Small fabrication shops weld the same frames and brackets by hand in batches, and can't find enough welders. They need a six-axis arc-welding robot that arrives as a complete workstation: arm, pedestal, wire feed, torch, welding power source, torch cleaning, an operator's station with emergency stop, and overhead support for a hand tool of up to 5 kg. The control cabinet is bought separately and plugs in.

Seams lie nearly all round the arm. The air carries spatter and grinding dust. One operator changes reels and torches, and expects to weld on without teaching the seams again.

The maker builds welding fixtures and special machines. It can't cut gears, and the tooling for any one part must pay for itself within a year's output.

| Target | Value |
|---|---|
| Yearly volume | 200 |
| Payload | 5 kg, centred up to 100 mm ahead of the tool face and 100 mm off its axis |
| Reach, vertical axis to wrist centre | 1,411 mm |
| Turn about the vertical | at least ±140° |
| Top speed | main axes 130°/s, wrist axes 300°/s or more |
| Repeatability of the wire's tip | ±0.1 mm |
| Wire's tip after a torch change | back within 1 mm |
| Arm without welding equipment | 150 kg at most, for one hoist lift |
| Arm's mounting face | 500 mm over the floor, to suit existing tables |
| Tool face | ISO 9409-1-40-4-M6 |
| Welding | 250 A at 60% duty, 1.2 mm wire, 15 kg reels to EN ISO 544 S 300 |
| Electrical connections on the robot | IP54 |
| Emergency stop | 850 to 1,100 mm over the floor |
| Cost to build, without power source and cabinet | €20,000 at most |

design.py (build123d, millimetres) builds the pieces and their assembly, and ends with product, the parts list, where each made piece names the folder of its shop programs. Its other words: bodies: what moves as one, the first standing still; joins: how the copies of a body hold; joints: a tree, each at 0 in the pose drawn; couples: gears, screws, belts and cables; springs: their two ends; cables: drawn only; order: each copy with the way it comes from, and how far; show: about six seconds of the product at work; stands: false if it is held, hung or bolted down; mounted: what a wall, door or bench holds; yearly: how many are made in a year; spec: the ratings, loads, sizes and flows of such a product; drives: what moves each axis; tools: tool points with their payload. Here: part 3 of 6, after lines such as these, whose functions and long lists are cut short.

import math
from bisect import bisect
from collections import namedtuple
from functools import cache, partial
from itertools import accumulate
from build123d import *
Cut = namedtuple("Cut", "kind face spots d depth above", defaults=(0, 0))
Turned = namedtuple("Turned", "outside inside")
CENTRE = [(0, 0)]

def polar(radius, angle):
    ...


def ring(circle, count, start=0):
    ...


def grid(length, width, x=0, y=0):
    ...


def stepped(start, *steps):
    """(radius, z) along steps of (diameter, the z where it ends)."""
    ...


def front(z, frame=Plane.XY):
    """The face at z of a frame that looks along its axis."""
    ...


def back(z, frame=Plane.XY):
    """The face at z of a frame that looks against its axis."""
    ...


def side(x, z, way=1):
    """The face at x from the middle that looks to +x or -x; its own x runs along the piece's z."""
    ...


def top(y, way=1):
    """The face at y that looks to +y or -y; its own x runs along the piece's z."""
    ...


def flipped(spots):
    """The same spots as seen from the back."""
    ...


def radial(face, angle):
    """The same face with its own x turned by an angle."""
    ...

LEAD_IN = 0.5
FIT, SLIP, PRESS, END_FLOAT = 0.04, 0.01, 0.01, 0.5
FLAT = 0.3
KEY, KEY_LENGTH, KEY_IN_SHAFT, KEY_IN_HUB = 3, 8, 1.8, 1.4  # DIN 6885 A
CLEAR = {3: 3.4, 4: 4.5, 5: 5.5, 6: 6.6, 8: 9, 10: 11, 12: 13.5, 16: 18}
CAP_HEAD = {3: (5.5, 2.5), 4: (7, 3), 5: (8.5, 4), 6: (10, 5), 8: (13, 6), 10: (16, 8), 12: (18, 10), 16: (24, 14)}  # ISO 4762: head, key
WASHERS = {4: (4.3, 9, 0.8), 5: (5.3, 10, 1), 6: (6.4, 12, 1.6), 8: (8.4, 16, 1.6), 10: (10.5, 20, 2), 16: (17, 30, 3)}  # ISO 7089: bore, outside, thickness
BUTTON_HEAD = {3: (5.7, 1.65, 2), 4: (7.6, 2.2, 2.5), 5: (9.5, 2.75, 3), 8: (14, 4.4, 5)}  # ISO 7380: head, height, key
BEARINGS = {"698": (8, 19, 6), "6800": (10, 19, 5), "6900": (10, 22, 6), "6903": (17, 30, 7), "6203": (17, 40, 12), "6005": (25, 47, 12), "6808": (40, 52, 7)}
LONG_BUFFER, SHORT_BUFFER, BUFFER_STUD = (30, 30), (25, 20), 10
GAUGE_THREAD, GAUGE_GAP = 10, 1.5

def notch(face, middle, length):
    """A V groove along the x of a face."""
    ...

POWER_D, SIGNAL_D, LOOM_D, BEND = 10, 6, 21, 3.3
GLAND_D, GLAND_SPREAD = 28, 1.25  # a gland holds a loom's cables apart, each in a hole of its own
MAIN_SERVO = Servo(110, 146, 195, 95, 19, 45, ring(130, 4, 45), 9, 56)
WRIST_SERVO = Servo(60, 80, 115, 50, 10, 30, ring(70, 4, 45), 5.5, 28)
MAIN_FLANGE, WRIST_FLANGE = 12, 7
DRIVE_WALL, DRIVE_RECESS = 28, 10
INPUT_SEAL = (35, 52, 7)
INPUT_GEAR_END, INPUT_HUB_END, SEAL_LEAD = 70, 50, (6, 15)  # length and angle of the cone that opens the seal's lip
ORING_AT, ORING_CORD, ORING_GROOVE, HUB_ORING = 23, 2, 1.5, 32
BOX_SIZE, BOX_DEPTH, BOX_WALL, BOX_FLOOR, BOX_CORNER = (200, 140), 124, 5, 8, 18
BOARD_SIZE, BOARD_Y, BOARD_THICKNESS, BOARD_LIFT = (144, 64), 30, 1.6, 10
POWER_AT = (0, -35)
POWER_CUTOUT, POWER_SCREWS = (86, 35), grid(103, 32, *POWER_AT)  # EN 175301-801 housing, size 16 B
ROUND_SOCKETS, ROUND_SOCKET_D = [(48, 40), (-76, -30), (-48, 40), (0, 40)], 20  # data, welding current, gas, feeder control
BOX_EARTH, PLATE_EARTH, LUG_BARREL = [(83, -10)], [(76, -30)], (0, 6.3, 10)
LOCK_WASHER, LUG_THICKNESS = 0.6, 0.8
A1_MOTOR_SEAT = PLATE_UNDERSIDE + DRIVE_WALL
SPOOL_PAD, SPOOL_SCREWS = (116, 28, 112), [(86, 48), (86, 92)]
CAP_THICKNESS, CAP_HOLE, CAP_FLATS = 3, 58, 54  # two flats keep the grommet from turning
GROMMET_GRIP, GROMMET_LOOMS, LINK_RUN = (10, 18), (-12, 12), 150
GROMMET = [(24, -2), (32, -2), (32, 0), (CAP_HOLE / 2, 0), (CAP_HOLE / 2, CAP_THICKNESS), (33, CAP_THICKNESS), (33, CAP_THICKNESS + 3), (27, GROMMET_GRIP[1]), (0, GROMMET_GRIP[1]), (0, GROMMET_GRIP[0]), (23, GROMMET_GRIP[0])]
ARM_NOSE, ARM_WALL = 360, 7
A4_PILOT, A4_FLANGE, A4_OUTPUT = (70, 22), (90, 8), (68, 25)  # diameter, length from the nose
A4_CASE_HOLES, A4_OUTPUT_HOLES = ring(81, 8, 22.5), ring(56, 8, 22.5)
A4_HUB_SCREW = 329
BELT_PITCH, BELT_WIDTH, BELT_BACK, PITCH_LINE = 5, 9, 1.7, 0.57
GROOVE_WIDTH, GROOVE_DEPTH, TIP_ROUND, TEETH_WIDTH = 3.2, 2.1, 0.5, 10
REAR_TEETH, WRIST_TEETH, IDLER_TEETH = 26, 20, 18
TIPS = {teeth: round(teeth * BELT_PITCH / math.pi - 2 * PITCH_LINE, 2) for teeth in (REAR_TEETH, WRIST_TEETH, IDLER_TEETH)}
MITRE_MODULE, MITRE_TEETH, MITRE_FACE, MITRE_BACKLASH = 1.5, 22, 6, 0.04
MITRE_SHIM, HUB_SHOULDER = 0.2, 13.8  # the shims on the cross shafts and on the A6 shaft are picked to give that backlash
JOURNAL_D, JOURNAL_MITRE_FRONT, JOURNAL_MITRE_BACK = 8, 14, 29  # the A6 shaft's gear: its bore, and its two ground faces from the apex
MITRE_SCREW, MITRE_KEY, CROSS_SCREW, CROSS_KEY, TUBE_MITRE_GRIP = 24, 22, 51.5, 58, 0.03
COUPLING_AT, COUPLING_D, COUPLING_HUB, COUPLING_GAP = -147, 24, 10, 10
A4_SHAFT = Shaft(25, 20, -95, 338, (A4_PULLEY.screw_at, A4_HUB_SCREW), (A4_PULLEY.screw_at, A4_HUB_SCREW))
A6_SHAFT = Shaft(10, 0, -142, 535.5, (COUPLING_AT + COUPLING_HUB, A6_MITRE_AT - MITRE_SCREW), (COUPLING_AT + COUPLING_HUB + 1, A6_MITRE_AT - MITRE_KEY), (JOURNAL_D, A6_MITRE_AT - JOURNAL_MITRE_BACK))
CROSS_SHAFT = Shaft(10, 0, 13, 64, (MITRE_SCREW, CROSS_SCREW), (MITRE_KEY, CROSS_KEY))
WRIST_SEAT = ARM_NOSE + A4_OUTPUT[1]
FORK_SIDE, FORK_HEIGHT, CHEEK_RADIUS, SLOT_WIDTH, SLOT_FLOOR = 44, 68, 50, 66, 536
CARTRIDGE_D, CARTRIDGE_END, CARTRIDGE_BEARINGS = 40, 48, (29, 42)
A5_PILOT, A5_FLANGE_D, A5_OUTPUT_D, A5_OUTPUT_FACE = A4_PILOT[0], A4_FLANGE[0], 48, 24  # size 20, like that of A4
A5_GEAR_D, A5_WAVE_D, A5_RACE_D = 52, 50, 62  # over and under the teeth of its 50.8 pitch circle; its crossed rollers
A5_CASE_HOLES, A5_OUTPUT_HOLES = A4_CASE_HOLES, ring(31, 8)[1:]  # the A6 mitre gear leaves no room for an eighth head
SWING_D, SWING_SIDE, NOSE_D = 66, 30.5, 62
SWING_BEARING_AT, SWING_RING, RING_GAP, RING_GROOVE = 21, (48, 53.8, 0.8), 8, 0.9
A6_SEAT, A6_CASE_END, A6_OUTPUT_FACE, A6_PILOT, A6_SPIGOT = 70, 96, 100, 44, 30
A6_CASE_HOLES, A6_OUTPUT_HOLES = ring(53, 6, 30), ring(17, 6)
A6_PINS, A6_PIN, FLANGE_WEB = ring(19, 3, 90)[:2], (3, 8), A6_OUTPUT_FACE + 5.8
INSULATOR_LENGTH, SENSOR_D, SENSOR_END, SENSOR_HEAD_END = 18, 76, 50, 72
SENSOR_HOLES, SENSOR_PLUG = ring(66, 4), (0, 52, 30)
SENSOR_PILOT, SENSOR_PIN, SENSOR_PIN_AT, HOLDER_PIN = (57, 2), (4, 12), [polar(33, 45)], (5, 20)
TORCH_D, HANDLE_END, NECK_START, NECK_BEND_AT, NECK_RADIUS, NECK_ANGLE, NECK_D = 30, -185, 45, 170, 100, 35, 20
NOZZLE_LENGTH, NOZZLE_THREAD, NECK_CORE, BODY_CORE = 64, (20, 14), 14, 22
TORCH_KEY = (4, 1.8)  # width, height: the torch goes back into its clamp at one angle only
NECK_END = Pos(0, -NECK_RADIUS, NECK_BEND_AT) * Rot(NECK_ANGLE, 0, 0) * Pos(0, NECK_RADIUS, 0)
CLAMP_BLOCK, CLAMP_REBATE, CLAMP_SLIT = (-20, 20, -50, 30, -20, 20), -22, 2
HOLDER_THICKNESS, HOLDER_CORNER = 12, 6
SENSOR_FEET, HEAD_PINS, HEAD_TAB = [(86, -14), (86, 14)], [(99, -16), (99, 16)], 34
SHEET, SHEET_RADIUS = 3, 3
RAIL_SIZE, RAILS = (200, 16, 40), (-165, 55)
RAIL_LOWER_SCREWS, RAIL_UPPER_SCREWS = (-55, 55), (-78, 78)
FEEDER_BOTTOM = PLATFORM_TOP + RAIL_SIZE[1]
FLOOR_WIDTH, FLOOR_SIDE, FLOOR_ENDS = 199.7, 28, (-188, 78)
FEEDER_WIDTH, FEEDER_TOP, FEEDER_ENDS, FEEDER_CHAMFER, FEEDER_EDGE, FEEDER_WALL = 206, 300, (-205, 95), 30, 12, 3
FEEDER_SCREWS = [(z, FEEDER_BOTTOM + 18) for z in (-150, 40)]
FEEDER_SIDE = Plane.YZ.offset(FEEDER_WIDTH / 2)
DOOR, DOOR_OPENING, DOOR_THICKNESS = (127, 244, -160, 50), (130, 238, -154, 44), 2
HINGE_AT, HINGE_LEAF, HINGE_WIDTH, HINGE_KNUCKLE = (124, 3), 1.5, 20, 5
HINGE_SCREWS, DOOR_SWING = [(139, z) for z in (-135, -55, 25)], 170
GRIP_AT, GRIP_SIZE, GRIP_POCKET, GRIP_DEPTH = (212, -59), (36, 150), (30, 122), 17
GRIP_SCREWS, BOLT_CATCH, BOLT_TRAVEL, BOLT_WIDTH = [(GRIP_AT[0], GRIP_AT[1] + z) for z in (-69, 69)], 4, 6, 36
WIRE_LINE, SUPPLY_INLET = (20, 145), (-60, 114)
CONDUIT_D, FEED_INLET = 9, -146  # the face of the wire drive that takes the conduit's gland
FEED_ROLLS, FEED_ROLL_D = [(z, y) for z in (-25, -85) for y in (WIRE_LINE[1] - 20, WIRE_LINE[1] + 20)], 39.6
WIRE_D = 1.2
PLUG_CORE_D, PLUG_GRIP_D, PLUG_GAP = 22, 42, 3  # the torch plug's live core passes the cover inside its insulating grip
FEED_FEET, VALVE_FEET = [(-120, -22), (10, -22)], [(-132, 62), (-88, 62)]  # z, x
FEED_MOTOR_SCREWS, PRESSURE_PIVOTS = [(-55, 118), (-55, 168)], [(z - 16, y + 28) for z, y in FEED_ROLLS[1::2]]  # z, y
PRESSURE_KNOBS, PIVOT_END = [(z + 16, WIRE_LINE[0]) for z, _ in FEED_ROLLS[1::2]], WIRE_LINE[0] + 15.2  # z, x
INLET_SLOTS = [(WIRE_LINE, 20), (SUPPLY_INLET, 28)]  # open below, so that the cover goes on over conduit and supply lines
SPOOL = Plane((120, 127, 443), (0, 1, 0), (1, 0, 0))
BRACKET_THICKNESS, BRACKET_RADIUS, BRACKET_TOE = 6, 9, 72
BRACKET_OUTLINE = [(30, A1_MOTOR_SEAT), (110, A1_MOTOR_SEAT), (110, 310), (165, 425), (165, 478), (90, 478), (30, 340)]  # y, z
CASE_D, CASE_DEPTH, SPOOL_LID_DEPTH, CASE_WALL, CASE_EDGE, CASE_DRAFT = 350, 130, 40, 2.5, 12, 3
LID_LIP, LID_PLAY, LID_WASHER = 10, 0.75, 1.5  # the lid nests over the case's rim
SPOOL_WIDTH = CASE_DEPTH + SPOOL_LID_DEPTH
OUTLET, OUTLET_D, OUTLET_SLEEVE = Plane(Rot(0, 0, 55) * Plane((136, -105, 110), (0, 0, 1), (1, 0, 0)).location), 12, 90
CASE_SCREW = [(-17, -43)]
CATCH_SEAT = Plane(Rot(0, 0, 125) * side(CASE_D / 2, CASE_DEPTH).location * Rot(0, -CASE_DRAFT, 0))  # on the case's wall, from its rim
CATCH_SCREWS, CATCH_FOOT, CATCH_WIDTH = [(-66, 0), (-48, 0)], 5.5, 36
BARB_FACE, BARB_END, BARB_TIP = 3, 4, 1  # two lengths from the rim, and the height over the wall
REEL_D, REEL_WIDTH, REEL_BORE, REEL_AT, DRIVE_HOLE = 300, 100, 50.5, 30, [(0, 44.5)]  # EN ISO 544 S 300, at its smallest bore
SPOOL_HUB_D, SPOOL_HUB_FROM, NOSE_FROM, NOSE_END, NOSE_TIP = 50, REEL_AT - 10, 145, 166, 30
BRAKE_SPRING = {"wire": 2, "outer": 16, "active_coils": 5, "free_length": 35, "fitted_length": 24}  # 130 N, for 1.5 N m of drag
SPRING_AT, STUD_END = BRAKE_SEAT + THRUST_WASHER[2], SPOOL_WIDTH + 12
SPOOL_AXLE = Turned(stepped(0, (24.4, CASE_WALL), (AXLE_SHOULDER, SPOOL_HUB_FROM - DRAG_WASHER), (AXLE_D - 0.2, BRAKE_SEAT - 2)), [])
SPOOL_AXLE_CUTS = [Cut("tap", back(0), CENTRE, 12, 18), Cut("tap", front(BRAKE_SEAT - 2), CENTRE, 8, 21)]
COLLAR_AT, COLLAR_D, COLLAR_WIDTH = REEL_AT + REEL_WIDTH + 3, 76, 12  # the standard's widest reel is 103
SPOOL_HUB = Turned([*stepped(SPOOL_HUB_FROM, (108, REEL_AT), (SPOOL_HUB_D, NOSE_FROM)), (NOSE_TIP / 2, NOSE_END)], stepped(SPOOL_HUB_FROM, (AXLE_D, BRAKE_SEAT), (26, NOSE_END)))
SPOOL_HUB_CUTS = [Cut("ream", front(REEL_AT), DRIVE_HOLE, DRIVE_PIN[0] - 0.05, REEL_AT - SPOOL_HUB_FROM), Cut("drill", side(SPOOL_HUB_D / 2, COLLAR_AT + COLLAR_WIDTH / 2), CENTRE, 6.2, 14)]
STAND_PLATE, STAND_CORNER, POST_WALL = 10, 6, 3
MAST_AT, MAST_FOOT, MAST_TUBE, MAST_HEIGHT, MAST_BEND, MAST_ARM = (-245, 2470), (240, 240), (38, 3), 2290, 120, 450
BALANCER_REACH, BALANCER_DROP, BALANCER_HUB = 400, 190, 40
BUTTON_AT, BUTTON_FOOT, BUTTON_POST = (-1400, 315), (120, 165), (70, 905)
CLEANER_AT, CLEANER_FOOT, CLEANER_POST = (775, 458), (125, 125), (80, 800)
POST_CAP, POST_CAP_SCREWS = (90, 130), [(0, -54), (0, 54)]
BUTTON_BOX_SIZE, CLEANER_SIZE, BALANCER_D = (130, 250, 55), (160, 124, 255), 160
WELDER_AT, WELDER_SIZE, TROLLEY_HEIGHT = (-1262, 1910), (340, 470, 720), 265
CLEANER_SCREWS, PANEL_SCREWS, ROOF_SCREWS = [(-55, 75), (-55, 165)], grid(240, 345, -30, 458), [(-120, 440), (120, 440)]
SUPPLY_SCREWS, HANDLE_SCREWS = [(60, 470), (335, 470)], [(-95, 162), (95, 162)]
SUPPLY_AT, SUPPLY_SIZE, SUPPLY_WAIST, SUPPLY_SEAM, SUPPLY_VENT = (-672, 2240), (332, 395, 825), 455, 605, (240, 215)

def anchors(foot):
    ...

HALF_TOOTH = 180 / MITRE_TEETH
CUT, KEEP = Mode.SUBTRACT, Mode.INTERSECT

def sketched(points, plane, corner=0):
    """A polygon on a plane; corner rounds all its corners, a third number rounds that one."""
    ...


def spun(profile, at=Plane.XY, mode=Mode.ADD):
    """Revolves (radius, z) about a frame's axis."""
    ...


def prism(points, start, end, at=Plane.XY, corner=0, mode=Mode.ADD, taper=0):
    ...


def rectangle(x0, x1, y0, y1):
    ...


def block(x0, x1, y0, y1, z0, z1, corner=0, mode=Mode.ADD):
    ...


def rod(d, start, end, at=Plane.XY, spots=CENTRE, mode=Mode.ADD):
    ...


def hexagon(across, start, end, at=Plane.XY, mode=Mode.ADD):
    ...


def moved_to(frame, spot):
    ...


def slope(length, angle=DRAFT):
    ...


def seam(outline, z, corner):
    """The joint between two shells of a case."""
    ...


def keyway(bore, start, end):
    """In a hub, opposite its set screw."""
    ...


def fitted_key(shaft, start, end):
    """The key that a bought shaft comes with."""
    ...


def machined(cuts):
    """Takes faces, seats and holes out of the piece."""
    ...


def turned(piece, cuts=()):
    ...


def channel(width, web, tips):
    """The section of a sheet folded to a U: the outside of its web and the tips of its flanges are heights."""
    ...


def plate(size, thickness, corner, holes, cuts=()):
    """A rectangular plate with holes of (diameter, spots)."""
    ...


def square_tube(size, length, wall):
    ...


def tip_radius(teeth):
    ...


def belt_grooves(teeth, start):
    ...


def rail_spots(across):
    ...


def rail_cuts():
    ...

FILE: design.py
def make_feeder_rail():
    """A second insulation between the wire drive and the arm: its upper and lower screws don't meet."""
    length, height, width = RAIL_SIZE
    with BuildPart() as rail:
        block(-length / 2, length / 2, 0, height, -width / 2, width / 2)
        machined(rail_cuts())
    return rail.part


def floor_cuts():
    return [Cut("tap", side(FLOOR_WIDTH / 2, 0), flipped(FEEDER_SCREWS), 3, SHEET), Cut("tap", side(FLOOR_WIDTH / 2, 0, -1), FEEDER_SCREWS, 3, SHEET)]


def make_feeder_floor():
    with BuildPart() as floor:
        prism(channel(FLOOR_WIDTH, FEEDER_BOTTOM, FEEDER_BOTTOM + FLOOR_SIDE), *FLOOR_ENDS)
        rod(CLEAR[6], 0, SHEET, top(FEEDER_BOTTOM), rail_spots(RAIL_UPPER_SCREWS) + FEED_FEET + VALVE_FEET, CUT)
        machined(floor_cuts())
    return floor.part


def feeder_body(inset, bottom=FEEDER_BOTTOM):
    """The cover's outside, or with inset its inside."""
    x, y, bevel = FEEDER_WIDTH / 2 - inset, FEEDER_TOP - inset, FEEDER_CHAMFER - inset * 0.6
    radius = FEEDER_EDGE + 6 - inset
    with BuildPart() as body:
        prism([(-x, bottom), (x, bottom), (x, y - bevel, radius), (x - bevel, y, radius), (bevel - x, y, radius), (-x, y - bevel, radius)], FEEDER_ENDS[0] + inset, FEEDER_ENDS[1] - inset)
        ends = body.edges().group_by(Axis.Z)
        fillet([edge for edge in ends[0] + ends[-1] if edge.center().Y > bottom + 1], FEEDER_EDGE - inset)
    return body.part


def cover_cuts():
    """Screw holes on both sides, then the openings for the torch plug, the inlets and the door."""
    (y0, y1, z0, z1), through = DOOR_OPENING, FEEDER_WALL + 1
    return [*(Cut("drill", cut.face.offset((FEEDER_WIDTH - FLOOR_WIDTH) / 2), cut.spots, CLEAR[3], through) for cut in floor_cuts()),
            Cut("bore", front(FEEDER_ENDS[1]), [WIRE_LINE], PLUG_GRIP_D + 2 * PLUG_GAP, through),
            *(Cut("slot", back(FEEDER_ENDS[0], radial(Plane.XY, 90)), [((FEEDER_BOTTOM + y) / 2, x)], (y - FEEDER_BOTTOM + width, width), through) for (x, y), width in INLET_SLOTS),
            Cut("face", FEEDER_SIDE.offset(-through), [((y0 + y1) / 2, (z0 + z1) / 2)], (y1 - y0, z1 - z0), above=through)]


def make_feeder_cover():
    with BuildPart() as cover:
        add(feeder_body(0))
        add(feeder_body(FEEDER_WALL), mode=CUT)
        machined(cover_cuts())
    return cover.part


def make_feeder_door():
    with BuildPart() as door:
        block(*DOOR, 0, DOOR_THICKNESS, corner=6)
        prism(grid(*(size + 0.6 for size in GRIP_POCKET), *GRIP_AT), 0, DOOR_THICKNESS, corner=3, mode=CUT)
        rod(CLEAR[3], 0, DOOR_THICKNESS, spots=HINGE_SCREWS + GRIP_SCREWS, mode=CUT)
    return door.part


def bracket_cuts():
    return [Cut("tap", SPOOL, CASE_SCREW, 5, BRACKET_THICKNESS)]


def make_spool_bracket():
    x, z, t = SPOOL.origin.X, A1_MOTOR_SEAT, BRACKET_THICKNESS
    crown = max(height for _, height in BRACKET_OUTLINE)
    fold = [(z, BRACKET_TOE), (z, x, BRACKET_RADIUS + t), (crown, x), (crown, x - t), (z + t, x - t, BRACKET_RADIUS), (z + t, BRACKET_TOE)]
    with BuildPart() as bracket:
        prism(fold, 0, 200, top(0))
        prism(BRACKET_OUTLINE, 0, x, Plane.YZ, mode=KEEP)
        rod(CLEAR[8], z, z + t, spots=SPOOL_SCREWS, mode=CUT)
        rod(CLEAR[12], -t, 0, SPOOL, mode=CUT)
        machined(bracket_cuts())
    return bracket.part


def pan_profile(depth, inset, beyond=0, lip=0):
    """Half the section of a thermoformed pan's outside, or with inset of the tool inside it; a lip steps out round the other pan's rim."""
    rim = CASE_D / 2 - inset
    wall = [(0, inset), (rim - slope(depth - inset, CASE_DRAFT), inset, CASE_EDGE - inset)]
    if lip:
        step = depth - CASE_WALL + inset - 0.3
        wall += [(rim - slope(depth - step, CASE_DRAFT), step), (rim + CASE_WALL + LID_PLAY, step, CASE_WALL + LID_PLAY - inset)]
        rim += CASE_WALL + LID_PLAY
    return [*wall, (rim + slope(lip + beyond, CASE_DRAFT), depth + lip + beyond), (0, depth + lip + beyond)]


def pan(depth, cuts, lip=0):
    with BuildPart() as part:
        spun(pan_profile(depth, 0, lip=lip))
        spun(pan_profile(depth, CASE_WALL, lip=lip), mode=CUT)
        machined(cuts)
    return part.part


def case_cuts():
    return [Cut("drill", OUTLET.offset(12), CENTRE, OUTLET_D, 24), Cut("drill", back(0), CENTRE, 25, 4), Cut("drill", back(0), flipped(CASE_SCREW), CLEAR[5], 4),
            Cut("drill", CATCH_SEAT, CATCH_SCREWS, CLEAR[4], 4)]


def make_spool_case():
    return pan(CASE_DEPTH, case_cuts())


def make_spool_lid():
    return pan(SPOOL_LID_DEPTH, [Cut("drill", back(0), CENTRE, CLEAR[8], 4)], LID_LIP)


def make_spool_axle():
    return turned(SPOOL_AXLE, SPOOL_AXLE_CUTS)


def make_spool_hub():
    return turned(SPOOL_HUB, SPOOL_HUB_CUTS)


def make_brake_spring():
    with BuildPart() as spring:
        rod(BRAKE_SPRING["outer"], 0, BRAKE_SPRING["fitted_length"])
        rod(BRAKE_SPRING["outer"] - 2 * BRAKE_SPRING["wire"], 0, BRAKE_SPRING["fitted_length"], mode=CUT)
    return spring.part


# ======== Mast and posts

def stand_foot(size):
    return plate(size, STAND_PLATE, STAND_CORNER, [(CLEAR[10], anchors(size) + CENTRE)])


def make_mast_foot():
    return stand_foot(MAST_FOOT)


def make_mast():
    with BuildPart() as mast:
        with BuildLine(Plane.YZ):
            FilletPolyline((0, STAND_PLATE), (0, MAST_HEIGHT), (-MAST_ARM, MAST_HEIGHT), radius=MAST_BEND)
        with BuildSketch(front(STAND_PLATE)):
            Circle(MAST_TUBE[0] / 2)
            Circle(MAST_TUBE[0] / 2 - MAST_TUBE[1], mode=CUT)
        sweep()
    return mast.part


def make_button_post_foot():
    return stand_foot(BUTTON_FOOT)


def make_button_post():
    return square_tube(*BUTTON_POST, POST_WALL)


def make_cleaner_post_foot():
    return stand_foot(CLEANER_FOOT)


def make_cleaner_post():
    return square_tube(*CLEANER_POST, POST_WALL)


def make_post_cap():
    return plate(POST_CAP, STAND_PLATE, STAND_CORNER, [(CLEAR[8], POST_CAP_SCREWS), (CLEAR[10], CENTRE)])


# ======== Bought: standard parts

@cache
def screw(piece):
    """A cap, button-head or set screw, by the name of its piece."""
    kind, size = piece.rsplit(" M", 1)
    d, length = map(int, size.split("x"))
    with BuildPart() as part:
        if kind == "Set screw":
            spun([(0, -length), (d / 2 - 0.4, -length), (d / 2, 0.4 - length), (d / 2, 0), (0, 0)])
            hexagon(d / 2, -2, 0, mode=CUT)
        elif kind == "Button screw":
            head, height, key = BUTTON_HEAD[d]
            spun([(0, -length), (d / 2, -length), (d / 2, 0), (head / 2, 0), (head / 2, height / 5), (head / 3, height, height), (0, height)])
            hexagon(key, height / 3, height, mode=CUT)
        else:
            head, key = CAP_HEAD[d]
            spun([(0, -length), (d / 2, -length), (d / 2, 0), (head / 2, 0), (head / 2, 0.9 * d), (head / 2 - d / 10, d), (0, d)])
            hexagon(key, 0.45 * d, d, mode=CUT)
    return part.part


def plain(start, outside, inside=()):
    """A round bought part from its steps of (diameter, the z where it ends)."""
    with BuildPart() as part:
        spun(stepped(start, *outside) + stepped(start, *(inside or [(0, outside[-1][1])]))[::-1])
    return part.part


def bearing_ring(name, which):
    bore, outside, width = BEARINGS[name]
    race = bore + 0.32 * (outside - bore)
    return plain(0, [(race, width)], [(bore - min(PRESS, bore / 1000), width)]) if which == "inner" else plain(0, [(outside, width)], [(race + FIT, width)])


def lip_seal(bore, outside, width):
    """ISO 6194, as it is before fitting: larger than its seat, and tighter than its shaft."""
    lip, rim, wall = bore / 2 - 0.15, outside / 2 + 0.12, width / 3.5
    with BuildPart() as seal:
        spun([(lip + wall / 2, 0), (rim, 0), (rim, width), (rim - wall, width), (rim - wall, wall), (lip + 1.25 * wall, wall), (lip + 1.25 * wall, width - wall / 2), (lip, width - wall / 2), (lip, width - wall)])
    return seal.part


def o_ring(bore, cord=ORING_CORD):
    with BuildPart() as part:
        Torus((bore + cord) / 2, cord / 2)
    return part.part


def flat_ring(bore, outside, thickness):
    return plain(0, [(outside, thickness)], [(bore, thickness)])


def retaining_ring():
    with BuildPart() as part:
        add(flat_ring(*SWING_RING))
        block(0, SWING_RING[1], -RING_GAP / 2, RING_GAP / 2, 0, SWING_RING[2], mode=CUT)
    return part.part


def washer(d):
    return flat_ring(*WASHERS[d])


def dowel(d, length):
    return turned(Turned(stepped(0, (d + PRESS, length)), []))


def diamond_pin(size):
    """Its head is relieved toward x, and bears only on two lands."""
    (d, length), land = size.head, size.land / 2
    edge = math.sqrt(d * d / 4 - land * land)
    with BuildPart() as pin:
        add(turned(Turned(stepped(0, size.shank, size.head), [])))
        for hand in (1, -1):
            flank = [(hand * d, edge + land), (0, edge + land), (hand * (edge - land), 2 * land)]
            prism(flank + flipped(flank)[::-1], size.relief, length, mode=CUT)
    return pin.part


def parallel_key(width):
    with BuildPart() as key:
        with BuildSketch():
            SlotOverall(KEY_LENGTH, width)
        extrude(amount=width)
    return key.part


def stop_buffer(d, length):
    with BuildPart() as buffer:
        spun([(0, -BUFFER_STUD), (4, -BUFFER_STUD), (4, 0), (d / 2, 0), (d / 2, length, 3), (0, length)])
    return buffer.part


def earth_lug():
    with BuildPart() as lug:
        add(plain(0, [(10, LUG_THICKNESS)], [(5.3, LUG_THICKNESS)]))
        rod(3.6, 0, LUG_BARREL[2], spots=[LUG_BARREL[:2]])
    return lug.part


def clamp_half(size, bores, screw_d, holes, seat=None):
    """Half of a hose clamp, with its back at z = 0. Its bores are half a millimetre under the looms."""
    width, _, height = size
    with BuildPart() as half:
        add(plate(size[:2], height, 5, [(CLEAR[screw_d], holes)]))
        rod(LOOM_D - 0.5, -width / 2, width / 2, Plane.YZ, [(y, height) for y in bores], CUT)
        if seat:
            rod(CAP_HEAD[screw_d][0] + 1, 0, 2 * height - seat, spots=holes, mode=CUT)
    return half.part


def grease_plug():
    with BuildPart() as plug:
        add(plain(-8, [(12, 0), (17, 3)]))
        hexagon(6, -2, 3, mode=CUT)
    return plug.part


def output_plug():
    """Shuts the bore of the A6 unit's output, under the tool flange's recess"""
    with BuildPart() as plug:
        add(plain(-6, [(6, 0), (9.5, 2.5)]))
        hexagon(3, 0, 2.5, mode=CUT)
    return plug.part


def zero_gauge(reach):
    """Its sprung pin ends reach below the seat and has 5 mm of stroke; the probe screws on in place of the cap."""
    with BuildPart() as gauge:
        spun([(0, -reach), (0.6, 1 - reach), *stepped(1 - reach, (6.4, -GAUGE_THREAD), (8, 0), (11, 14)), (0, 14)])
        hexagon(13, 0, 5)
    return gauge.part


def board_spacer():
    with BuildPart() as spacer:
        hexagon(5.5, 0, BOARD_LIFT)
        rod(3, -6, 0)
        rod(3, 3, BOARD_LIFT, mode=CUT)
    return spacer.part


def grommet():
    with BuildPart() as part:
        spun(GROMMET)
        for way in (1, -1):
            block(way * CAP_FLATS / 2, way * CAP_HOLE, -CAP_HOLE, CAP_HOLE, 0, CAP_THICKNESS, mode=CUT)
        rod(LOOM_D, *GROMMET_GRIP, spots=[(x, 0) for x in GROMMET_LOOMS], mode=CUT)
    return part.part


def spread(strands):
    return [(GLAND_SPREAD * u, GLAND_SPREAD * v) for u, v in strands]


def rubber_grip(window, *holes):
    """A split grommet that seals a window and takes the pull of what lies in its holes of (diameter, spots)."""
    with BuildPart() as part:
        add(plain(-BOX_FLOOR, [(window + 0.4, 0), (window + 5, 2)]))
        for d, spots in holes:
            rod(d, -BOX_FLOOR, 2, spots=spots, mode=CUT)
    return part.part


def outlet_sleeve():
    with BuildPart() as sleeve:
        spun([*stepped(-12, (15, -9), (OUTLET_D + 0.3, 12), (22, 30)), (7, OUTLET_SLEEVE), (CONDUIT_D / 2, OUTLET_SLEEVE), (CONDUIT_D / 2, -12)])
    return sleeve.part


def conduit_gland():
    """Its cap nut closes a collet on the conduit"""
    with BuildPart() as gland:
        add(plain(-10, [(16, 24)]))
        hexagon(20, 0, 4)
        hexagon(20, 9, 21)
        rod(CONDUIT_D, -10, 24, mode=CUT)
    return gland.part


def tube_plug():
    bore = MAST_TUBE[0] - 2 * MAST_TUBE[1]
    return plain(-14, [(bore + 0.4, 0), (MAST_TUBE[0], 4)])


def lid_knob():
    """It stops on the stud's end when its rubber washer meets the lid."""
    depth = STUD_END - SPOOL_WIDTH - LID_WASHER
    with BuildPart() as part:
        prism(ring(30, 18), 0, depth + 2)
        rod(8, 0, depth, mode=CUT)
    return part.part


def thumb_screw():
    with BuildPart() as part:
        prism(ring(16, 12), 0, 6)
        rod(6, -20, 0)
    return part.part


def motor_connector():
    with BuildPart() as socket:
        block(-56.5, 56.5, -21.5, 21.5, 0, 4, corner=4)
        block(-46.5, 46.5, -21.5, 21.5, 4, 29, corner=4)
        block(-39, 39, -17, 17, -12, 0)
        block(-42, 42, -17, 17, 16, 29, corner=2, mode=CUT)
        rod(CLEAR[4], 0, 4, spots=[(x, y - POWER_AT[1]) for x, y in POWER_SCREWS], mode=CUT)
    return socket.part


def round_socket():
    return plain(-14, [(ROUND_SOCKET_D, 0), (30, 4), (25, 26)], [(0.5, 12), (19, 26)])


def hexagon_nut(thread, across, height):
    with BuildPart() as nut:
        hexagon(across, 0, height)
        rod(thread, 0, height, mode=CUT)
    return nut.part


def lock_nut():
    with BuildPart() as nut:
        add(hexagon_nut(8, 13, 6.8))
        spun([(4, 6.8), (6.1, 6.8), (5.2, 9.2), (4, 9.2)])
    return nut.part


# ======== Bought: motors and gearing, their insides

def servo_rooms(servo):
    """Where rotor, brake and resolver lie in a motor: diameter, from, to."""
    return [(d, round(-servo.length * a), round(-servo.length * b)) for d, a, b in ((servo.rotor + 1, 0.55, 0.12), (0.75 * servo.square, 0.79, 0.6), (0.48 * servo.square, 0.96, 0.83))]


def servo_sockets(servo):
    """The middles of the power and the resolver plug."""
    if servo is WRIST_SERVO:
        return [(12, 0, -servo.length - 12), (-12, 0, -servo.length - 12)]
    return [(0, servo.square / 2 + 14, 58 - servo.length), (0, servo.square / 2 + 14, 22 - servo.length)]


def servo_stator(servo):
    half, flange, cap = servo.square / 2, WRIST_FLANGE if servo is WRIST_SERVO else MAIN_FLANGE, round(-0.81 * servo.length)
    with BuildPart() as stator:
        block(-half, half, -half, half, cap, 0)
        rod(servo.corner, cap, 0, mode=KEEP)
        for x, y in grid(servo.square, servo.square):
            prism(grid(4.2 * servo.hole, 4.2 * servo.hole, x, y), cap, -flange, corner=servo.hole, mode=CUT)
        for z in (-flange - 2, round(-0.57 * servo.length)):
            with BuildPart(mode=CUT):
                block(-half, half, -half, half, z, z + 2)
                prism(grid(servo.square - 4, servo.square - 4), z, z + 2, mode=CUT)
        prism(ring((servo.square - 4) / math.cos(math.pi / 8), 8, 22.5), -servo.length, cap)
        chamfer(stator.edges().group_by(Axis.Z)[0], half / 9)
        rod(servo.pilot - FIT, 0, 3)
        for x, y, z in servo_sockets(servo):
            if servo is WRIST_SERVO:
                rod(14, z, -servo.length, spots=[(x, y)])
            else:
                rod(20, half - 4, y, top(0), [(z, x)])
                rod(22, -22, 22, Plane.YZ, [(y, z)])
        rod(servo.hole, -flange, 0, spots=servo.holes, mode=CUT)
        for room in servo_rooms(servo):
            rod(*room, mode=CUT)
        rod(servo.shaft + FIT, servo_rooms(servo)[2][1], 3, mode=CUT)
    return stator.part


def servo_rotor(servo):
    (_, start, end), _, (_, tail, _) = servo_rooms(servo)
    with BuildPart() as rotor:
        add(plain(tail + 1, [(servo.shaft, start + 0.1), (servo.rotor, end - 0.1), (servo.shaft, servo.shaft_length)]))
        chamfer(rotor.edges().group_by(Axis.Z)[-1], LEAD_IN if servo is WRIST_SERVO else 1)
        if servo is WRIST_SERVO:
            block(servo.shaft / 2 - FLAT, servo.shaft, -5, 5, 4, servo.shaft_length, mode=CUT)
            fitted_key(servo.shaft, 6, servo.shaft_length - 2)
        else:
            with BuildSketch(side(5, servo.shaft_length - 18)):
                SlotOverall(30, 6)  # DIN 6885 A key, 6 x 6
            extrude(amount=servo.shaft / 2 - 2.5)
            rod(5, servo.shaft_length - 19, servo.shaft_length, mode=CUT)
    return rotor.part


def servo_insert(servo, room):
    """The brake (room 1) or the resolver (room 2)."""
    d, start, end = servo_rooms(servo)[room]
    return plain(start, [(d, end)], [(servo.shaft + 1, end)])


def cycloidal_case(gear):
    """A robot maker's own version of a reducer: its supplier drills case and output to the hole circles of LARGE and SMALL"""
    rear, bore = DRIVE_WALL - DRIVE_RECESS + 1, gear.output
    with BuildPart() as case:
        add(plain(rear, [(gear.pilot - FIT, ORING_AT - 1.4), (gear.pilot - 2 * ORING_GROOVE, ORING_AT + 1.4), (gear.pilot - FIT, DRIVE_WALL), (gear.d, gear.flange_end), (gear.body, gear.body_end)],
                  [(bore, 32), (bore + 10, 68), (bore, gear.body_end)]))
        rod(CLEAR[gear.case_screw], DRIVE_WALL, gear.flange_end, spots=gear.case_holes, mode=CUT)
    return case.part


def cycloidal_output(gear):
    d = gear.output - FIT
    with BuildPart() as output:
        add(plain(DRIVE_WALL - DRIVE_RECESS + 3, [(d, 32 + FIT), (d + 10, 68 - FIT), (d, gear.output_end)], [(INPUT_SEAL[0] + 2, 52), (22, gear.output_end)]))
        rod(gear.output_screw, gear.output_end - 20, gear.output_end, spots=gear.output_holes, mode=CUT)
    return output.part


def input_gear():
    """It is bolted to its motor on the bench, and enters the seal from the dry side, pinion first."""
    servo, hub, bore = MAIN_SERVO, INPUT_SEAL[0] / 2, MAIN_SERVO.shaft / 2 + SLIP
    with BuildPart() as gear:
        spun([(bore + 1, 6), (hub - LEAD_IN, 6), (hub, 6 + LEAD_IN), (hub, INPUT_HUB_END - SEAL_LEAD[0]), (hub - slope(*SEAL_LEAD), INPUT_HUB_END),
              *stepped(INPUT_HUB_END, (20, INPUT_GEAR_END - 1.5)), (8.5, INPUT_GEAR_END), *stepped(7, (2 * bore, servo.shaft_length), (CLEAR[5], INPUT_GEAR_END))[::-1]])
        block(0, servo.shaft / 2 + 2.8, -3.02, 3.02, 6, servo.shaft_length, mode=CUT)
    return gear.part


def with_holes(part, *holes):
    """A bought part with holes of (diameter, from, to, frame, spots)."""
    with BuildPart() as drilled:
        add(part)
        for hole in holes:
            rod(*hole, mode=CUT)
    return drilled.part


def keyed_hub(part, bore, start, end, screw_d, screw_at):
    """A bought hub with its keyway and the thread for its set screw."""
    with BuildPart() as hub:
        add(part)
        keyway(bore, start, end)
        rod(screw_d, 0, bore / 2 + 7, side(0, screw_at), mode=CUT)
    return hub.part


def a4_unit():
    """Case, output and wave generator of the hollow strain-wave unit."""
    rear, flange = ARM_NOSE - A4_PILOT[1], ARM_NOSE + A4_FLANGE[1]
    case = plain(rear, [(A4_PILOT[0] - FIT, ARM_NOSE), (A4_FLANGE[0], flange)], [(34 + FIT, rear + 3), (56, ARM_NOSE), (64, flange - 2), (56, flange)])
    output = plain(rear + 4, [(56 - FIT, ARM_NOSE + FIT), (64 - FIT, flange - 2 - FIT), (56 - FIT, flange + 1), (A4_OUTPUT[0] - FIT, WRIST_SEAT)], [(53, ARM_NOSE), (27, WRIST_SEAT)])
    wave = plain(A4_HUB_SCREW - 7, [(34, rear + 4), (52.8, rear + 14), (26, WRIST_SEAT - 1)], [(A4_SHAFT.d, A4_SHAFT.end), (21, WRIST_SEAT - 1)])
    return (with_holes(case, (CLEAR[4], ARM_NOSE, flange, Plane.XY, A4_CASE_HOLES)), with_holes(output, (4, WRIST_SEAT - 10, WRIST_SEAT, Plane.XY, A4_OUTPUT_HOLES)),
            keyed_hub(wave, A4_SHAFT.d, A4_HUB_SCREW - 7, A4_SHAFT.end, 4, A4_HUB_SCREW))


def a5_unit():
    face, end = A5_OUTPUT_FACE, CARTRIDGE_END
    case = plain(face + 9, [(A5_PILOT - FIT, FORK_SIDE), (A5_FLANGE_D, end)], [(A5_OUTPUT_D, face + 10), (A5_RACE_D, face + 14), (A5_GEAR_D, end - 3), (14 + FIT, end)])
    output = plain(face, [(A5_OUTPUT_D - FIT, face + 10 + FIT), (A5_RACE_D - FIT, face + 14 - FIT), (A5_GEAR_D - FIT, end - 3.5)], [(8, face + 13), (A5_WAVE_D + 0.2, end - 3.5)])
    with BuildPart() as wave:
        add(plain(face + 13.1, [(A5_WAVE_D, end - 3.1), (14, end), (CROSS_SHAFT.d, CROSS_SHAFT.end)]))
        chamfer(wave.edges().group_by(Axis.Z)[-1], LEAD_IN)
        block(CROSS_SHAFT.d / 2 - FLAT, 6, -5, 5, end + 0.5, CROSS_SHAFT.end, mode=CUT)
        fitted_key(CROSS_SHAFT.d, CROSS_KEY - KEY_LENGTH / 2, CROSS_KEY + KEY_LENGTH / 2)
    return with_holes(case, (CLEAR[3], FORK_SIDE, end, Plane.XY, A5_CASE_HOLES)), with_holes(output, (4, face, face + 9, Plane.XY, A5_OUTPUT_HOLES)), wave.part

def a6_unit():
    seat, end, spigot = A6_SEAT, A6_CASE_END, A6_OUTPUT_FACE + 3
    with BuildPart() as case:
        add(plain(seat - 3, [(A6_PILOT - FIT, seat), (NOSE_D, end)], [(23, seat), (42, end - 10), (47, end - 3), (42, end)]))
        rod(CLEAR[3], seat, end, spots=A6_CASE_HOLES, mode=CUT)
        machined([notch(side(NOSE_D / 2, 0, -1), (seat + end) / 2, 32)])
    output = plain(seat + 0.5, [(42 - FIT, end - 10 + FIT), (47 - FIT, end - 3 - FIT), (42 - FIT, A6_OUTPUT_FACE - 0.5), (A6_SPIGOT - FIT, spigot)], [(39, seat + 14), (6, spigot)])
    wave = plain(CARTRIDGE_END, [(HUB_SHOULDER, CARTRIDGE_END + 0.5), (22, seat + 1), (38.8, seat + 9)], [(CROSS_SHAFT.d, seat + 9)])
    return (case.part, with_holes(output, (3, spigot - 9, spigot, Plane.XY, A6_OUTPUT_HOLES), (A6_PIN[0], FLANGE_WEB - A6_PIN[1], spigot, Plane.XY, A6_PINS)),
            keyed_hub(wave, CROSS_SHAFT.d, CARTRIDGE_END, seat + 9, 3, CROSS_SCREW))


def mitre_gap():
    """The gap between two involute teeth on the back cone, as (height over the pitch line, across)."""
    radius, pressure = MITRE_MODULE * MITRE_TEETH / math.sqrt(2), math.radians(20)
    flank = []
    for height in (-0.9, -0.6, -0.3, 0, 0.4, 0.8, 1.2):
        r = radius + height * MITRE_MODULE
        roll = math.acos(radius * math.cos(pressure) / r)
        half = (math.pi * MITRE_MODULE / 4 + MITRE_BACKLASH / 2) / radius + math.tan(roll) - roll - math.tan(pressure) + pressure
        flank.append((r * math.cos(half) - radius, r * math.sin(half)))
    flank.insert(0, (-1.25 * MITRE_MODULE, flank[0][1]))
    return flank + flipped(flank)[::-1]


def mitre_gear(bore, hub, screw_at, shoulder, end):
    """A ground zerol mitre gear with its cone's apex at the origin; the slight curve of its teeth is left off"""
    pitch, tip, root = MITRE_MODULE * MITRE_TEETH / 2, MITRE_MODULE / math.sqrt(2), 1.8 * MITRE_MODULE / math.sqrt(2)
    toe = 1 - MITRE_FACE / (pitch * math.sqrt(2))
    with BuildPart() as gap:
        loft([sketched([(k * h, k * w) for h, w in mitre_gap()], Plane((k * pitch, 0, k * pitch), (1, 0, -1), (1, 0, 1))) for k in (toe - 0.02, 1.02)], ruled=True)
    with BuildPart() as gear:
        spun([(bore / 2, toe * (pitch + root)), (toe * (pitch - root), toe * (pitch + root)), (toe * (pitch + tip), toe * (pitch - tip)), (pitch + tip, pitch - tip), (pitch - root, pitch + root),
              *stepped(pitch + root, (hub, end - 1), (shoulder, end)), (bore / 2, end)])
        with PolarLocations(0, MITRE_TEETH, HALF_TOOTH):
            add(gap.part, mode=CUT)
        if screw_at:
            rod(4, 0, hub, side(0, screw_at), mode=CUT)
            keyway(bore, 0, end)
    return gear.part


def journal_mitre_gear():
    """Its front is faced for the sleeve that clamps it."""
    return with_holes(mitre_gear(JOURNAL_D, 20, MITRE_SCREW, HUB_SHOULDER, JOURNAL_MITRE_BACK), (16, 0, JOURNAL_MITRE_FRONT))


def belt(teeth, centres, idler=None):
    """The back of a toothed belt round two equal pulleys, and over an idler at that place from the first; its teeth are left off"""
    inner = tip_radius(teeth) + FIT / 2
    with BuildPart() as part:
        for radius, mode in ((inner + BELT_BACK, Mode.ADD), (inner, CUT)):
            with BuildSketch(front((TEETH_WIDTH - BELT_WIDTH) / 2)):
                if idler:
                    Polygon((0, 0), (centres, 0), (idler.X, idler.Y + tip_radius(IDLER_TEETH) - tip_radius(teeth)), align=None)
                    offset(amount=radius)
                else:
                    SlotCenterPoint((centres / 2, 0), (centres, 0), 2 * radius)
            extrude(amount=BELT_WIDTH, mode=mode)
    return part.part


def tension_roller():
    """The toothed ring of an idler, and the inner rings of its two bearings on their sleeve."""
    with BuildPart() as roller:
        add(plain(0, [(TIPS[IDLER_TEETH], TEETH_WIDTH)], [(11, 0.5), (7 + FIT, 3), (9 + FIT, 7), (7 + FIT, TEETH_WIDTH - 0.5), (11, TEETH_WIDTH)]))
        belt_grooves(IDLER_TEETH, 0)
    return roller.part, plain(0, [(7, 3 + FIT), (9, 7 - FIT), (7, TEETH_WIDTH)], [(4, TEETH_WIDTH)])


def coupling_jaws(count, start, end, mode=Mode.ADD):
    for angle in range(45, 405, 360 // count):
        prism([polar(4.5, angle - 25), polar(15, angle - 25), polar(15, angle + 25), polar(4.5, angle + 25)], start, end, mode=mode)


def coupling_hub():
    face, end = COUPLING_GAP / 2, COUPLING_GAP / 2 + COUPLING_HUB
    with BuildPart() as hub:
        coupling_jaws(2, 1 - face, face)
        rod(COUPLING_D, -face, face, mode=KEEP)
        rod(COUPLING_D, face, end)
        rod(A6_SHAFT.d, face, end, mode=CUT)
        keyway(A6_SHAFT.d, face, end)
        rod(3, 0, COUPLING_D, side(0, COUPLING_HUB), mode=CUT)
    return hub.part


def coupling_spider():
    with BuildPart() as spider:
        rod(COUPLING_D, -COUPLING_GAP / 2, COUPLING_GAP / 2)
        coupling_jaws(4, -COUPLING_GAP, COUPLING_GAP, CUT)
    return spider.part


# ======== Bought: welding equipment

def sensor_body():
    with BuildPart() as body:
        add(plain(INSULATOR_LENGTH - SENSOR_PILOT[1], [(SENSOR_PILOT[0] - FIT, INSULATOR_LENGTH), (SENSOR_D, SENSOR_END)], [(30, SENSOR_END - 20), (50, SENSOR_END)]))
        chamfer(body.edges().group_by(Axis.Z)[0], 0.3)
        rod(SENSOR_PIN[0] + 2 * SLIP, INSULATOR_LENGTH, INSULATOR_LENGTH + SENSOR_PIN[1] / 2 + END_FLOAT, spots=SENSOR_PIN_AT, mode=CUT)
        rod(12, SENSOR_D / 2 - 2, SENSOR_PLUG[1], top(0), [(SENSOR_PLUG[2], 0)])
        rod(CLEAR[4], INSULATOR_LENGTH, SENSOR_END, spots=SENSOR_HOLES, mode=CUT)
    return body.part


def sensor_head():
    with BuildPart() as head:
        add(plain(SENSOR_END - 20, [(50, SENSOR_END), (57, SENSOR_END + 5), (50, SENSOR_END + 8), (57, SENSOR_END + 13), (50, SENSOR_END + 16), (57, SENSOR_HEAD_END)]))
        block(-17, -HOLDER_THICKNESS / 2, -22, 22, SENSOR_HEAD_END, SENSOR_HEAD_END + HEAD_TAB)
        rod(6, -17, 0, side(0, 0), SENSOR_FEET, CUT)
        rod(HOLDER_PIN[0] + 2 * SLIP, -17, 0, side(0, 0), HEAD_PINS, CUT)
    return head.part


def torch_handle():
    with BuildPart() as handle:
        spun([(3, HANDLE_END), (15, HANDLE_END), (19, HANDLE_END + 14), (19, -34), (16, -28), (BODY_CORE / 2, -28), (BODY_CORE / 2, -46), (3, -46)])
    return handle.part


def torch_body():
    """The live core, with a keyed socket for the neck."""
    with BuildPart() as body:
        add(plain(-46, [(BODY_CORE, NECK_START), (24, NECK_START + 14)], [(6, NECK_START), (NECK_CORE, NECK_START + 14)]))
        keyway(NECK_CORE, NECK_START + 4, NECK_START + 14)
    return body.part


def torch_sleeve():
    """The insulation that is moulded over the core, with the collar and key by which the clamp locates it."""
    width, height = TORCH_KEY
    with BuildPart() as sleeve:
        add(plain(-28, [(36, CLAMP_BLOCK[4]), (TORCH_D - FIT, NECK_START)], [(BODY_CORE, NECK_START)]))
        block(SLIP - width / 2, width / 2 - SLIP, 0.3 - TORCH_D / 2 - height, 1 - TORCH_D / 2, *CLAMP_BLOCK[4:])
    return sleeve.part


def neck_bend(outside, bore):
    with BuildSketch(front(NECK_BEND_AT)) as tube:
        Circle(outside / 2)
        Circle(bore / 2, mode=CUT)
    revolve(tube.sketch, Axis((0, -NECK_RADIUS, NECK_BEND_AT), (1, 0, 0)), NECK_ANGLE)


def torch_neck():
    with BuildPart() as neck:
        add(plain(NECK_START + 1, [(NECK_CORE - FIT, NECK_START + 14), (21, NECK_START + 17), (NECK_CORE, NECK_BEND_AT)]))
        fitted_key(NECK_CORE, NECK_START + 6, NECK_START + 14)
        rod(6, NECK_START, NECK_BEND_AT, mode=CUT)
        neck_bend(NECK_CORE, 6)
        with Locations(NECK_END):
            add(plain(0, [(NECK_CORE, NOZZLE_THREAD[1]), (11, 34)], [(6, 34)]))
        rod(2.5, -6, 6, Plane(NECK_END * side(0, 20).location), mode=CUT)
    return neck.part


def neck_jacket():
    with BuildPart() as jacket:
        add(plain(NECK_START + 20, [(NECK_D, NECK_BEND_AT)], [(NECK_CORE, NECK_BEND_AT)]))
        neck_bend(NECK_D, NECK_CORE)
    return jacket.part


def gas_nozzle():
    """It screws on to the insulator and touches nothing live."""
    thread, depth = NOZZLE_THREAD
    with BuildPart() as nozzle:
        spun([(thread / 2, 3), (12, 3), (12, NOZZLE_LENGTH - 18), (9.5, NOZZLE_LENGTH), (8, NOZZLE_LENGTH), (8, depth + 2), (thread / 2, depth + 2)])
    return nozzle.part


def door_hinge():
    """The fixed and the moving leaf of a continuous hinge."""
    (y, lift), (start, end) = HINGE_AT, DOOR[2:]
    axis, knuckle, leaves = Plane((y, start, lift), (1, 0, 0), (0, 1, 0)), (end - start) / 7, []
    for moving, hand, under, spots in ((0, -1, 0, [spot[::-1] for spot in FEEDER_SCREWS]), (1, 1, DOOR_THICKNESS, HINGE_SCREWS)):
        with BuildPart() as leaf:
            block(y, y + hand * HINGE_WIDTH, start, end, under, under + HINGE_LEAF)
            rod(HINGE_KNUCKLE, 0, end - start, axis)
            for k in range(1 - moving, 7, 2):
                rod(HINGE_KNUCKLE + 0.4, k * knuckle - 0.1, (k + 1) * knuckle + 0.1, axis, mode=CUT)
            rod(2 + FIT * moving, 0, end - start, axis, mode=CUT if moving else Mode.ADD)
            rod(CLEAR[3], under, under + HINGE_LEAF, spots=spots, mode=CUT)
        leaves.append(leaf.part)
    return leaves


def door_latch():
    """A recessed pull, and the bolt that its own spring pushes behind the cover's wall. Fingers go in above the bolt's tab, 18 wide and 15 deep, and press it down."""
    (y, z), edge, face, floor = GRIP_AT, DOOR_OPENING[1], -FEEDER_WALL - 0.2, 5 - GRIP_DEPTH
    tab, riser, half = y - GRIP_POCKET[0] / 2 + 2 + BOLT_TRAVEL, y + GRIP_POCKET[0] / 2 + BOLT_TRAVEL, BOLT_WIDTH / 2
    with BuildPart() as pull:
        prism(grid(*GRIP_SIZE, y, z), -HINGE_LEAF, 0, corner=5)
        prism(grid(*GRIP_POCKET, y, z), floor - 2, DOOR_THICKNESS + 1, corner=3)
        block(y - GRIP_POCKET[0] / 2, edge - 3, z - half - 4, z + half + 4, -GRIP_DEPTH, 0)
        prism(grid(*(size - 4 for size in GRIP_POCKET), y, z), floor, DOOR_THICKNESS + 1, corner=2, mode=CUT)
        for end, height in ((tab, floor), (riser, face)):
            block(end - BOLT_TRAVEL, edge, z - half - 0.1, z + half + 0.1, floor - 3.1, height + 0.1, mode=CUT)
        rod(CLEAR[3], -HINGE_LEAF, 0, spots=GRIP_SCREWS, mode=CUT)
    with BuildPart() as bolt:
        prism([(tab, 2), (tab + 2, 2), (tab + 2, floor), (riser, floor), (riser, face), (edge + BOLT_CATCH, face), (edge + BOLT_CATCH, face - 0.5), (edge - 2, face - 7), (edge - 2, floor - 3), (tab, floor - 3)],
              -z - half, -z + half, Plane.XZ)
    return pull.part, bolt.part


def feed_frame():
    """The four-roll drive's frame with its wire guides, the lower rolls' axles, the pressure arms' pivots and the torch socket."""
    floor, (x, y) = FEEDER_BOTTOM + SHEET, WIRE_LINE
    with BuildPart() as frame:
        block(-32, x - 8, floor, floor + 8, -132, 22)
        block(0, x - 8, floor, y + 78, -132, 22)
        block(x - 8, x + 10, y + 70, y + 78, -90, 10)
        rod(8, y + 70, y + 78, top(0), PRESSURE_KNOBS, CUT)
        rod(8, x - 8, PIVOT_END, side(0, 0), flipped(PRESSURE_PIVOTS))
        for start, end in ((-132, -110), (-61, -49), (0, 22)):
            block(x - 8, x + 8, y - 7, y + 7, start, end)
        rod(22, 22, 60, spots=[WIRE_LINE])
        rod(40, 60, 90, spots=[WIRE_LINE])
        rod(24, FEED_INLET, -122, spots=[WIRE_LINE])
        rod(10, x - 8, x + 10, side(0, 0), flipped(FEED_ROLLS[::2]))
        rod(16, x + 10, x + 13, side(0, 0), flipped(FEED_ROLLS[::2]))
        rod(2, FEED_INLET, 90, spots=[WIRE_LINE], mode=CUT)
        rod(16, FEED_INLET, FEED_INLET + 12, spots=[WIRE_LINE], mode=CUT)
        rod(30, 74, 90, spots=[WIRE_LINE], mode=CUT)
        rod(6, 0, 8, top(floor), FEED_FEET, CUT)
        rod(CLEAR[4], 0, x - 8, side(0, 0), flipped(FEED_MOTOR_SCREWS), CUT)
        rod(5, PIVOT_END - 12, PIVOT_END, side(0, 0), flipped(PRESSURE_PIVOTS), CUT)
    return frame.part


def feed_motor():
    with BuildPart() as motor:
        block(-48, 0, FEEDER_BOTTOM + 14, FEEDER_BOTTOM + 80, -90, -20, corner=8)
        rod(58, 80, 180, top(FEEDER_BOTTOM), [(-55, -30)])
        rod(4, -11, 0, side(0, 0), flipped(FEED_MOTOR_SCREWS), CUT)
    return motor.part


def feed_roll():
    """The grooves of a pair close on the wire before the rims meet."""
    groove = FEED_ROLLS[1][1] - FEED_ROLLS[0][1] - WIRE_D
    return plain(0, [(FEED_ROLL_D, 4), (30, 5), (FEED_ROLL_D, 8 - WIRE_D / 2), (groove, 8 + WIRE_D / 2), (FEED_ROLL_D, 13), (20, 18)], [(10, 18)])


def pressure_arm():
    """A rocker that carries an upper roll; the spring on its free end presses the roll on the wire with twice its force."""
    with BuildPart() as arm:
        block(0, 23, 22, 34, -24, 24)
        block(18, 23, -9, 22, -9, 9)
        rod(10, 0, 18, side(0, 0))
        rod(8 + FIT, 0, 23, side(0, 0), [(-16, -28)], CUT)
    return arm.part


def pressure_knob():
    """The adjuster with its spring, which is shut in the cup at its foot."""
    return plain(0, [(14, 13), (8, 28), (22, 46)])


def gas_valve():
    floor = FEEDER_BOTTOM + SHEET
    with BuildPart() as valve:
        block(50, 74, floor, floor + 22, -140, -80)
        rod(28, 22, 58, top(floor), [(-110, 62)])
        rod(6, 0, 12, top(floor), VALVE_FEET, CUT)
    return valve.part


def torch_plug():
    """Its brass core, and the grip that is moulded over it."""
    return plain(76, [(30, 90), (PLUG_CORE_D, 135)], [(4, 135)]), plain(90, [(PLUG_GRIP_D, 112), (30, 135)], [(PLUG_CORE_D, 135)])


def wire_reel():
    return with_holes(plain(REEL_AT, [(REEL_D, REEL_AT + 5), (REEL_D - 25, REEL_AT + REEL_WIDTH - 5), (REEL_D, REEL_AT + REEL_WIDTH)],
                            [(REEL_BORE, REEL_AT + 15), (180, REEL_AT + REEL_WIDTH - 15), (REEL_BORE, REEL_AT + REEL_WIDTH)]), (10, REEL_AT, REEL_AT + REEL_WIDTH, Plane.XY, DRIVE_HOLE))


def spool_collar():
    """Keeps the reel on; its thumb screw enters a hole in the hub."""
    return with_holes(flat_ring(SPOOL_HUB_D + 0.1, COLLAR_D, COLLAR_WIDTH), (6, 0, COLLAR_D / 2, side(0, COLLAR_WIDTH / 2)))


def lid_catch():
    """Its arm rides over the lid's lip and drops behind it, so that the lid stays while its knob is turned."""
    with BuildPart() as catch:
        prism([(-75, 0), (-40, 0), (-40, 4.4), (BARB_FACE, 4.4), (BARB_FACE, BARB_TIP), (BARB_END, BARB_TIP), (15, 6.5), (15, 8.5), (BARB_FACE, 6.5), (-43, 6.5), (-43, CATCH_FOOT), (-75, CATCH_FOOT)],
              -CATCH_WIDTH / 2, CATCH_WIDTH / 2, Plane.XZ)
        rod(CLEAR[4], 0, CATCH_FOOT, spots=CATCH_SCREWS, mode=CUT)
    return catch.part


def balancer():
    """Housing, drum and hanger of the spring balancer."""
    r = BALANCER_D / 2
    with BuildPart() as housing:
        prism([(-25, r + 28), (25, r + 28), (r, 45), (r, -45), (22, -r - 58), (-22, -r - 58), (-r, -45), (-r, 45)], -28, 28, Plane.XZ, corner=36)
        fillet(housing.edges().filter_by(Axis.Y, reverse=True), 10)
        rod(116, -28, 28, Plane.XZ, mode=CUT)
        rod(10, r, r + 28, mode=CUT)
        rod(4, -r - 100, -r - 50)
        rod(14, -r - 160, -r - 100)
    with BuildPart() as drum:
        spun([(0, -35), (61, -35, 5), (61, -28), (58, -28), (58, 28), (61, 28), (61, 35, 5), (22, 35), (20, BALANCER_HUB), (0, BALANCER_HUB)], Plane.XZ)
        rod(12, BALANCER_HUB - 22, BALANCER_HUB, Plane.XZ, mode=CUT)
    with BuildPart() as hanger:
        rod(14, r + 28, r + 40)
        with Locations(moved_to(Plane.XZ, (0, r + 58))):
            Torus(21, 4)
        rod(14, r + 76, BALANCER_DROP)
        rod(10, r + 8, r + 28)
        rod(MAST_TUBE[0] + 16, -10, 10, Plane.XZ, [(0, BALANCER_DROP)])
        rod(6, BALANCER_DROP, BALANCER_DROP + MAST_TUBE[0], mode=CUT)
        rod(MAST_TUBE[0], -10, 10, Plane.XZ, [(0, BALANCER_DROP)], CUT)
    return housing.part, drum.part, hanger.part


def button_box():
    width, length, height = BUTTON_BOX_SIZE
    with BuildPart() as box:
        prism(grid(width, length), 0, height, corner=10)
        fillet(box.edges().group_by(Axis.Z)[-1], 5)
        seam(grid(width, length), height - 18, 10)
        rod(28, height, height + 8, spots=[(0, -80), (0, -20)])
        spun([(0, height), (12, height), (12, height + 8), (20, height + 8), (20, height + 18, 6), (0, height + 18)], moved_to(Plane.XY, (0, 60)))
        rod(8, 0, 14, spots=POST_CAP_SCREWS, mode=CUT)
    return box.part


def torch_cleaner():
    """The cleaner's housing with its valve box, and its works: nozzle clamp, reamer with air motor, tray, sprayer and wire shear."""
    width, depth, height = CLEANER_SIZE
    face = -depth / 2
    with BuildPart() as housing:
        block(-width / 2, width / 2, face, -face, 40, height, corner=8)
        block(-45, 45, face, -face, 0, 40)
        block(width / 2 - 20, width / 2 + 30, face + 2, face + 62, -35, 125, corner=5)
        rod(8, 0, 14, spots=POST_CAP_SCREWS, mode=CUT)
        rod(6, -face - 14, -face, Plane.XZ, CLEANER_SCREWS, CUT)
    with BuildPart() as works:
        block(-76, 28, face - 55, face, 50, 195, corner=4)
        block(-92, 32, face - 66, face - 6, 38, 50, corner=4)
        block(-40, 8, face - 55, face - 32, 50, 195, mode=CUT)
        spun([(0, -135), *stepped(-135, (34, 20), (44, 38), (34, 50), (44, 85), (34, 130), (40, 145), (34, 215), (44, 255)), (0, 255)], moved_to(Plane.XY, (-16, face - 32)))
        rod(12, 195, 240, spots=[(-58, face - 36), (16, face - 36)])
        block(-135, -76, face - 48, face - 4, 135, 205, corner=4)
        spun([(0, 205), *stepped(205, (30, 212), (44, 232), (30, 265)), (0, 265)], moved_to(Plane.XY, (-116, face - 26)))
        block(28, 130, face - 36, face, 140, 205, corner=4)
        block(62, 122, face - 42, face - 36, 146, 199)
        rod(10, 42 - face, 47 - face, Plane.XZ, grid(40, 32, 92, 172))
        spun([(0, 130), *stepped(130, (58, 140), (52, 168), (58, 178)), (0, 178)], moved_to(Plane.YZ, (face - 14, 182)))
        rod(20, 215, 255, spots=[(-16, face - 32)], mode=CUT)
        rod(CLEAR[6], -face, 55 - face, Plane.XZ, CLEANER_SCREWS, CUT)
        rod(11, 20 - face, 55 - face, Plane.XZ, CLEANER_SCREWS, CUT)
    return housing.part, works.part


def power_source():
    """Trolley with its handles, case and front panel of the pulsed inverter."""
    width, depth, height = WELDER_SIZE
    x, eave = width / 2, height - 70
    with BuildPart() as trolley:
        block(-x, x, 0, depth, 30, TROLLEY_HEIGHT, corner=10)
        block(-x - 30, x + 30, -10, depth + 30, 0, 40, corner=20)
        prism([(0, eave), (depth, eave), (depth, height - 30), (70, height)], -x, x, Plane.YZ)
        for y, foot in ((60, eave + 10), (depth, 40)):
            prism([(-x, foot), (-x, height + 55, 60), (x, height + 55, 60), (x, foot), (x - 30, foot), (x - 30, height + 25, 30), (30 - x, height + 25, 30), (30 - x, foot)], -y - 26, -y, Plane.XZ)
        rod(CLEAR[6], eave, height, spots=ROOF_SCREWS, mode=CUT)
        rod(12, eave + 20, height, spots=ROOF_SCREWS, mode=CUT)
    with BuildPart() as case:
        block(-x, x, 20, depth, TROLLEY_HEIGHT, eave)
        for k in range(6):
            block(x - 4, x, 90 + 55 * k, 100 + 55 * k, TROLLEY_HEIGHT + 60, eave - 120, mode=CUT)
        block(x - 6, x, 36, 76, TROLLEY_HEIGHT, eave, mode=CUT)
        seam(rectangle(-x, x, 20, depth), eave - 90, 0)
        rod(6, eave - 14, eave, spots=ROOF_SCREWS, mode=CUT)
        rod(6, -34, -20, Plane.XZ, PANEL_SCREWS, CUT)
    with BuildPart() as panel:
        block(-x, x - 60, 0, 20, TROLLEY_HEIGHT, eave)
        rod(28, 0, 18, Plane.XZ, [(u, TROLLEY_HEIGHT + v) for u in (50 - x, 0) for v in (70, 150, 260, 320)])
        rod(CLEAR[6], -20, 0, Plane.XZ, PANEL_SCREWS, CUT)
    return trolley.part, case.part, panel.part


def supply_unit():
    """Lower case, upper case and handle of the mains transformer."""
    width, depth, height = SUPPLY_SIZE
    collar = (3 - width / 2, width / 2 - 3, 3, depth - 3, SUPPLY_WAIST, SUPPLY_WAIST + 30)
    with BuildPart() as lower:
        block(-width / 2, width / 2, 0, depth, 0, SUPPLY_WAIST, corner=6)
        block(*collar)
        rod(5, width / 2 - 15, width / 2, Plane.YZ, SUPPLY_SCREWS, CUT)
        for radius in range(20, 80, 14):
            spun(rectangle(radius, radius + 8, -4, 0), moved_to(Plane.YZ.offset(width / 2), SUPPLY_VENT), CUT)
    with BuildPart() as upper:
        prism([(0, SUPPLY_WAIST), (depth, SUPPLY_WAIST), (depth, height, 6), (110, height, 20), (0, height - 105, 20)], -width / 2, width / 2, Plane.YZ)
        block(*collar, mode=CUT)
        seam(rectangle(-width / 2, width / 2, 0, depth), SUPPLY_SEAM, 0)
        rod(CLEAR[5], 0, width / 2, Plane.YZ, SUPPLY_SCREWS, CUT)
        rod(6, height - 14, height, spots=HANDLE_SCREWS, mode=CUT)
    with BuildPart() as handle:
        prism([(-110, height), (-110, height + 55, 15), (110, height + 55, 15), (110, height), (82, height), (82, height + 38), (-82, height + 38), (-82, height)], -175, -150, Plane.XZ)
        rod(CLEAR[6], height, height + 20, spots=HANDLE_SCREWS, mode=CUT)
        rod(12, height + 20, height + 55, spots=HANDLE_SCREWS, mode=CUT)
    return lower.part, upper.part, handle.part
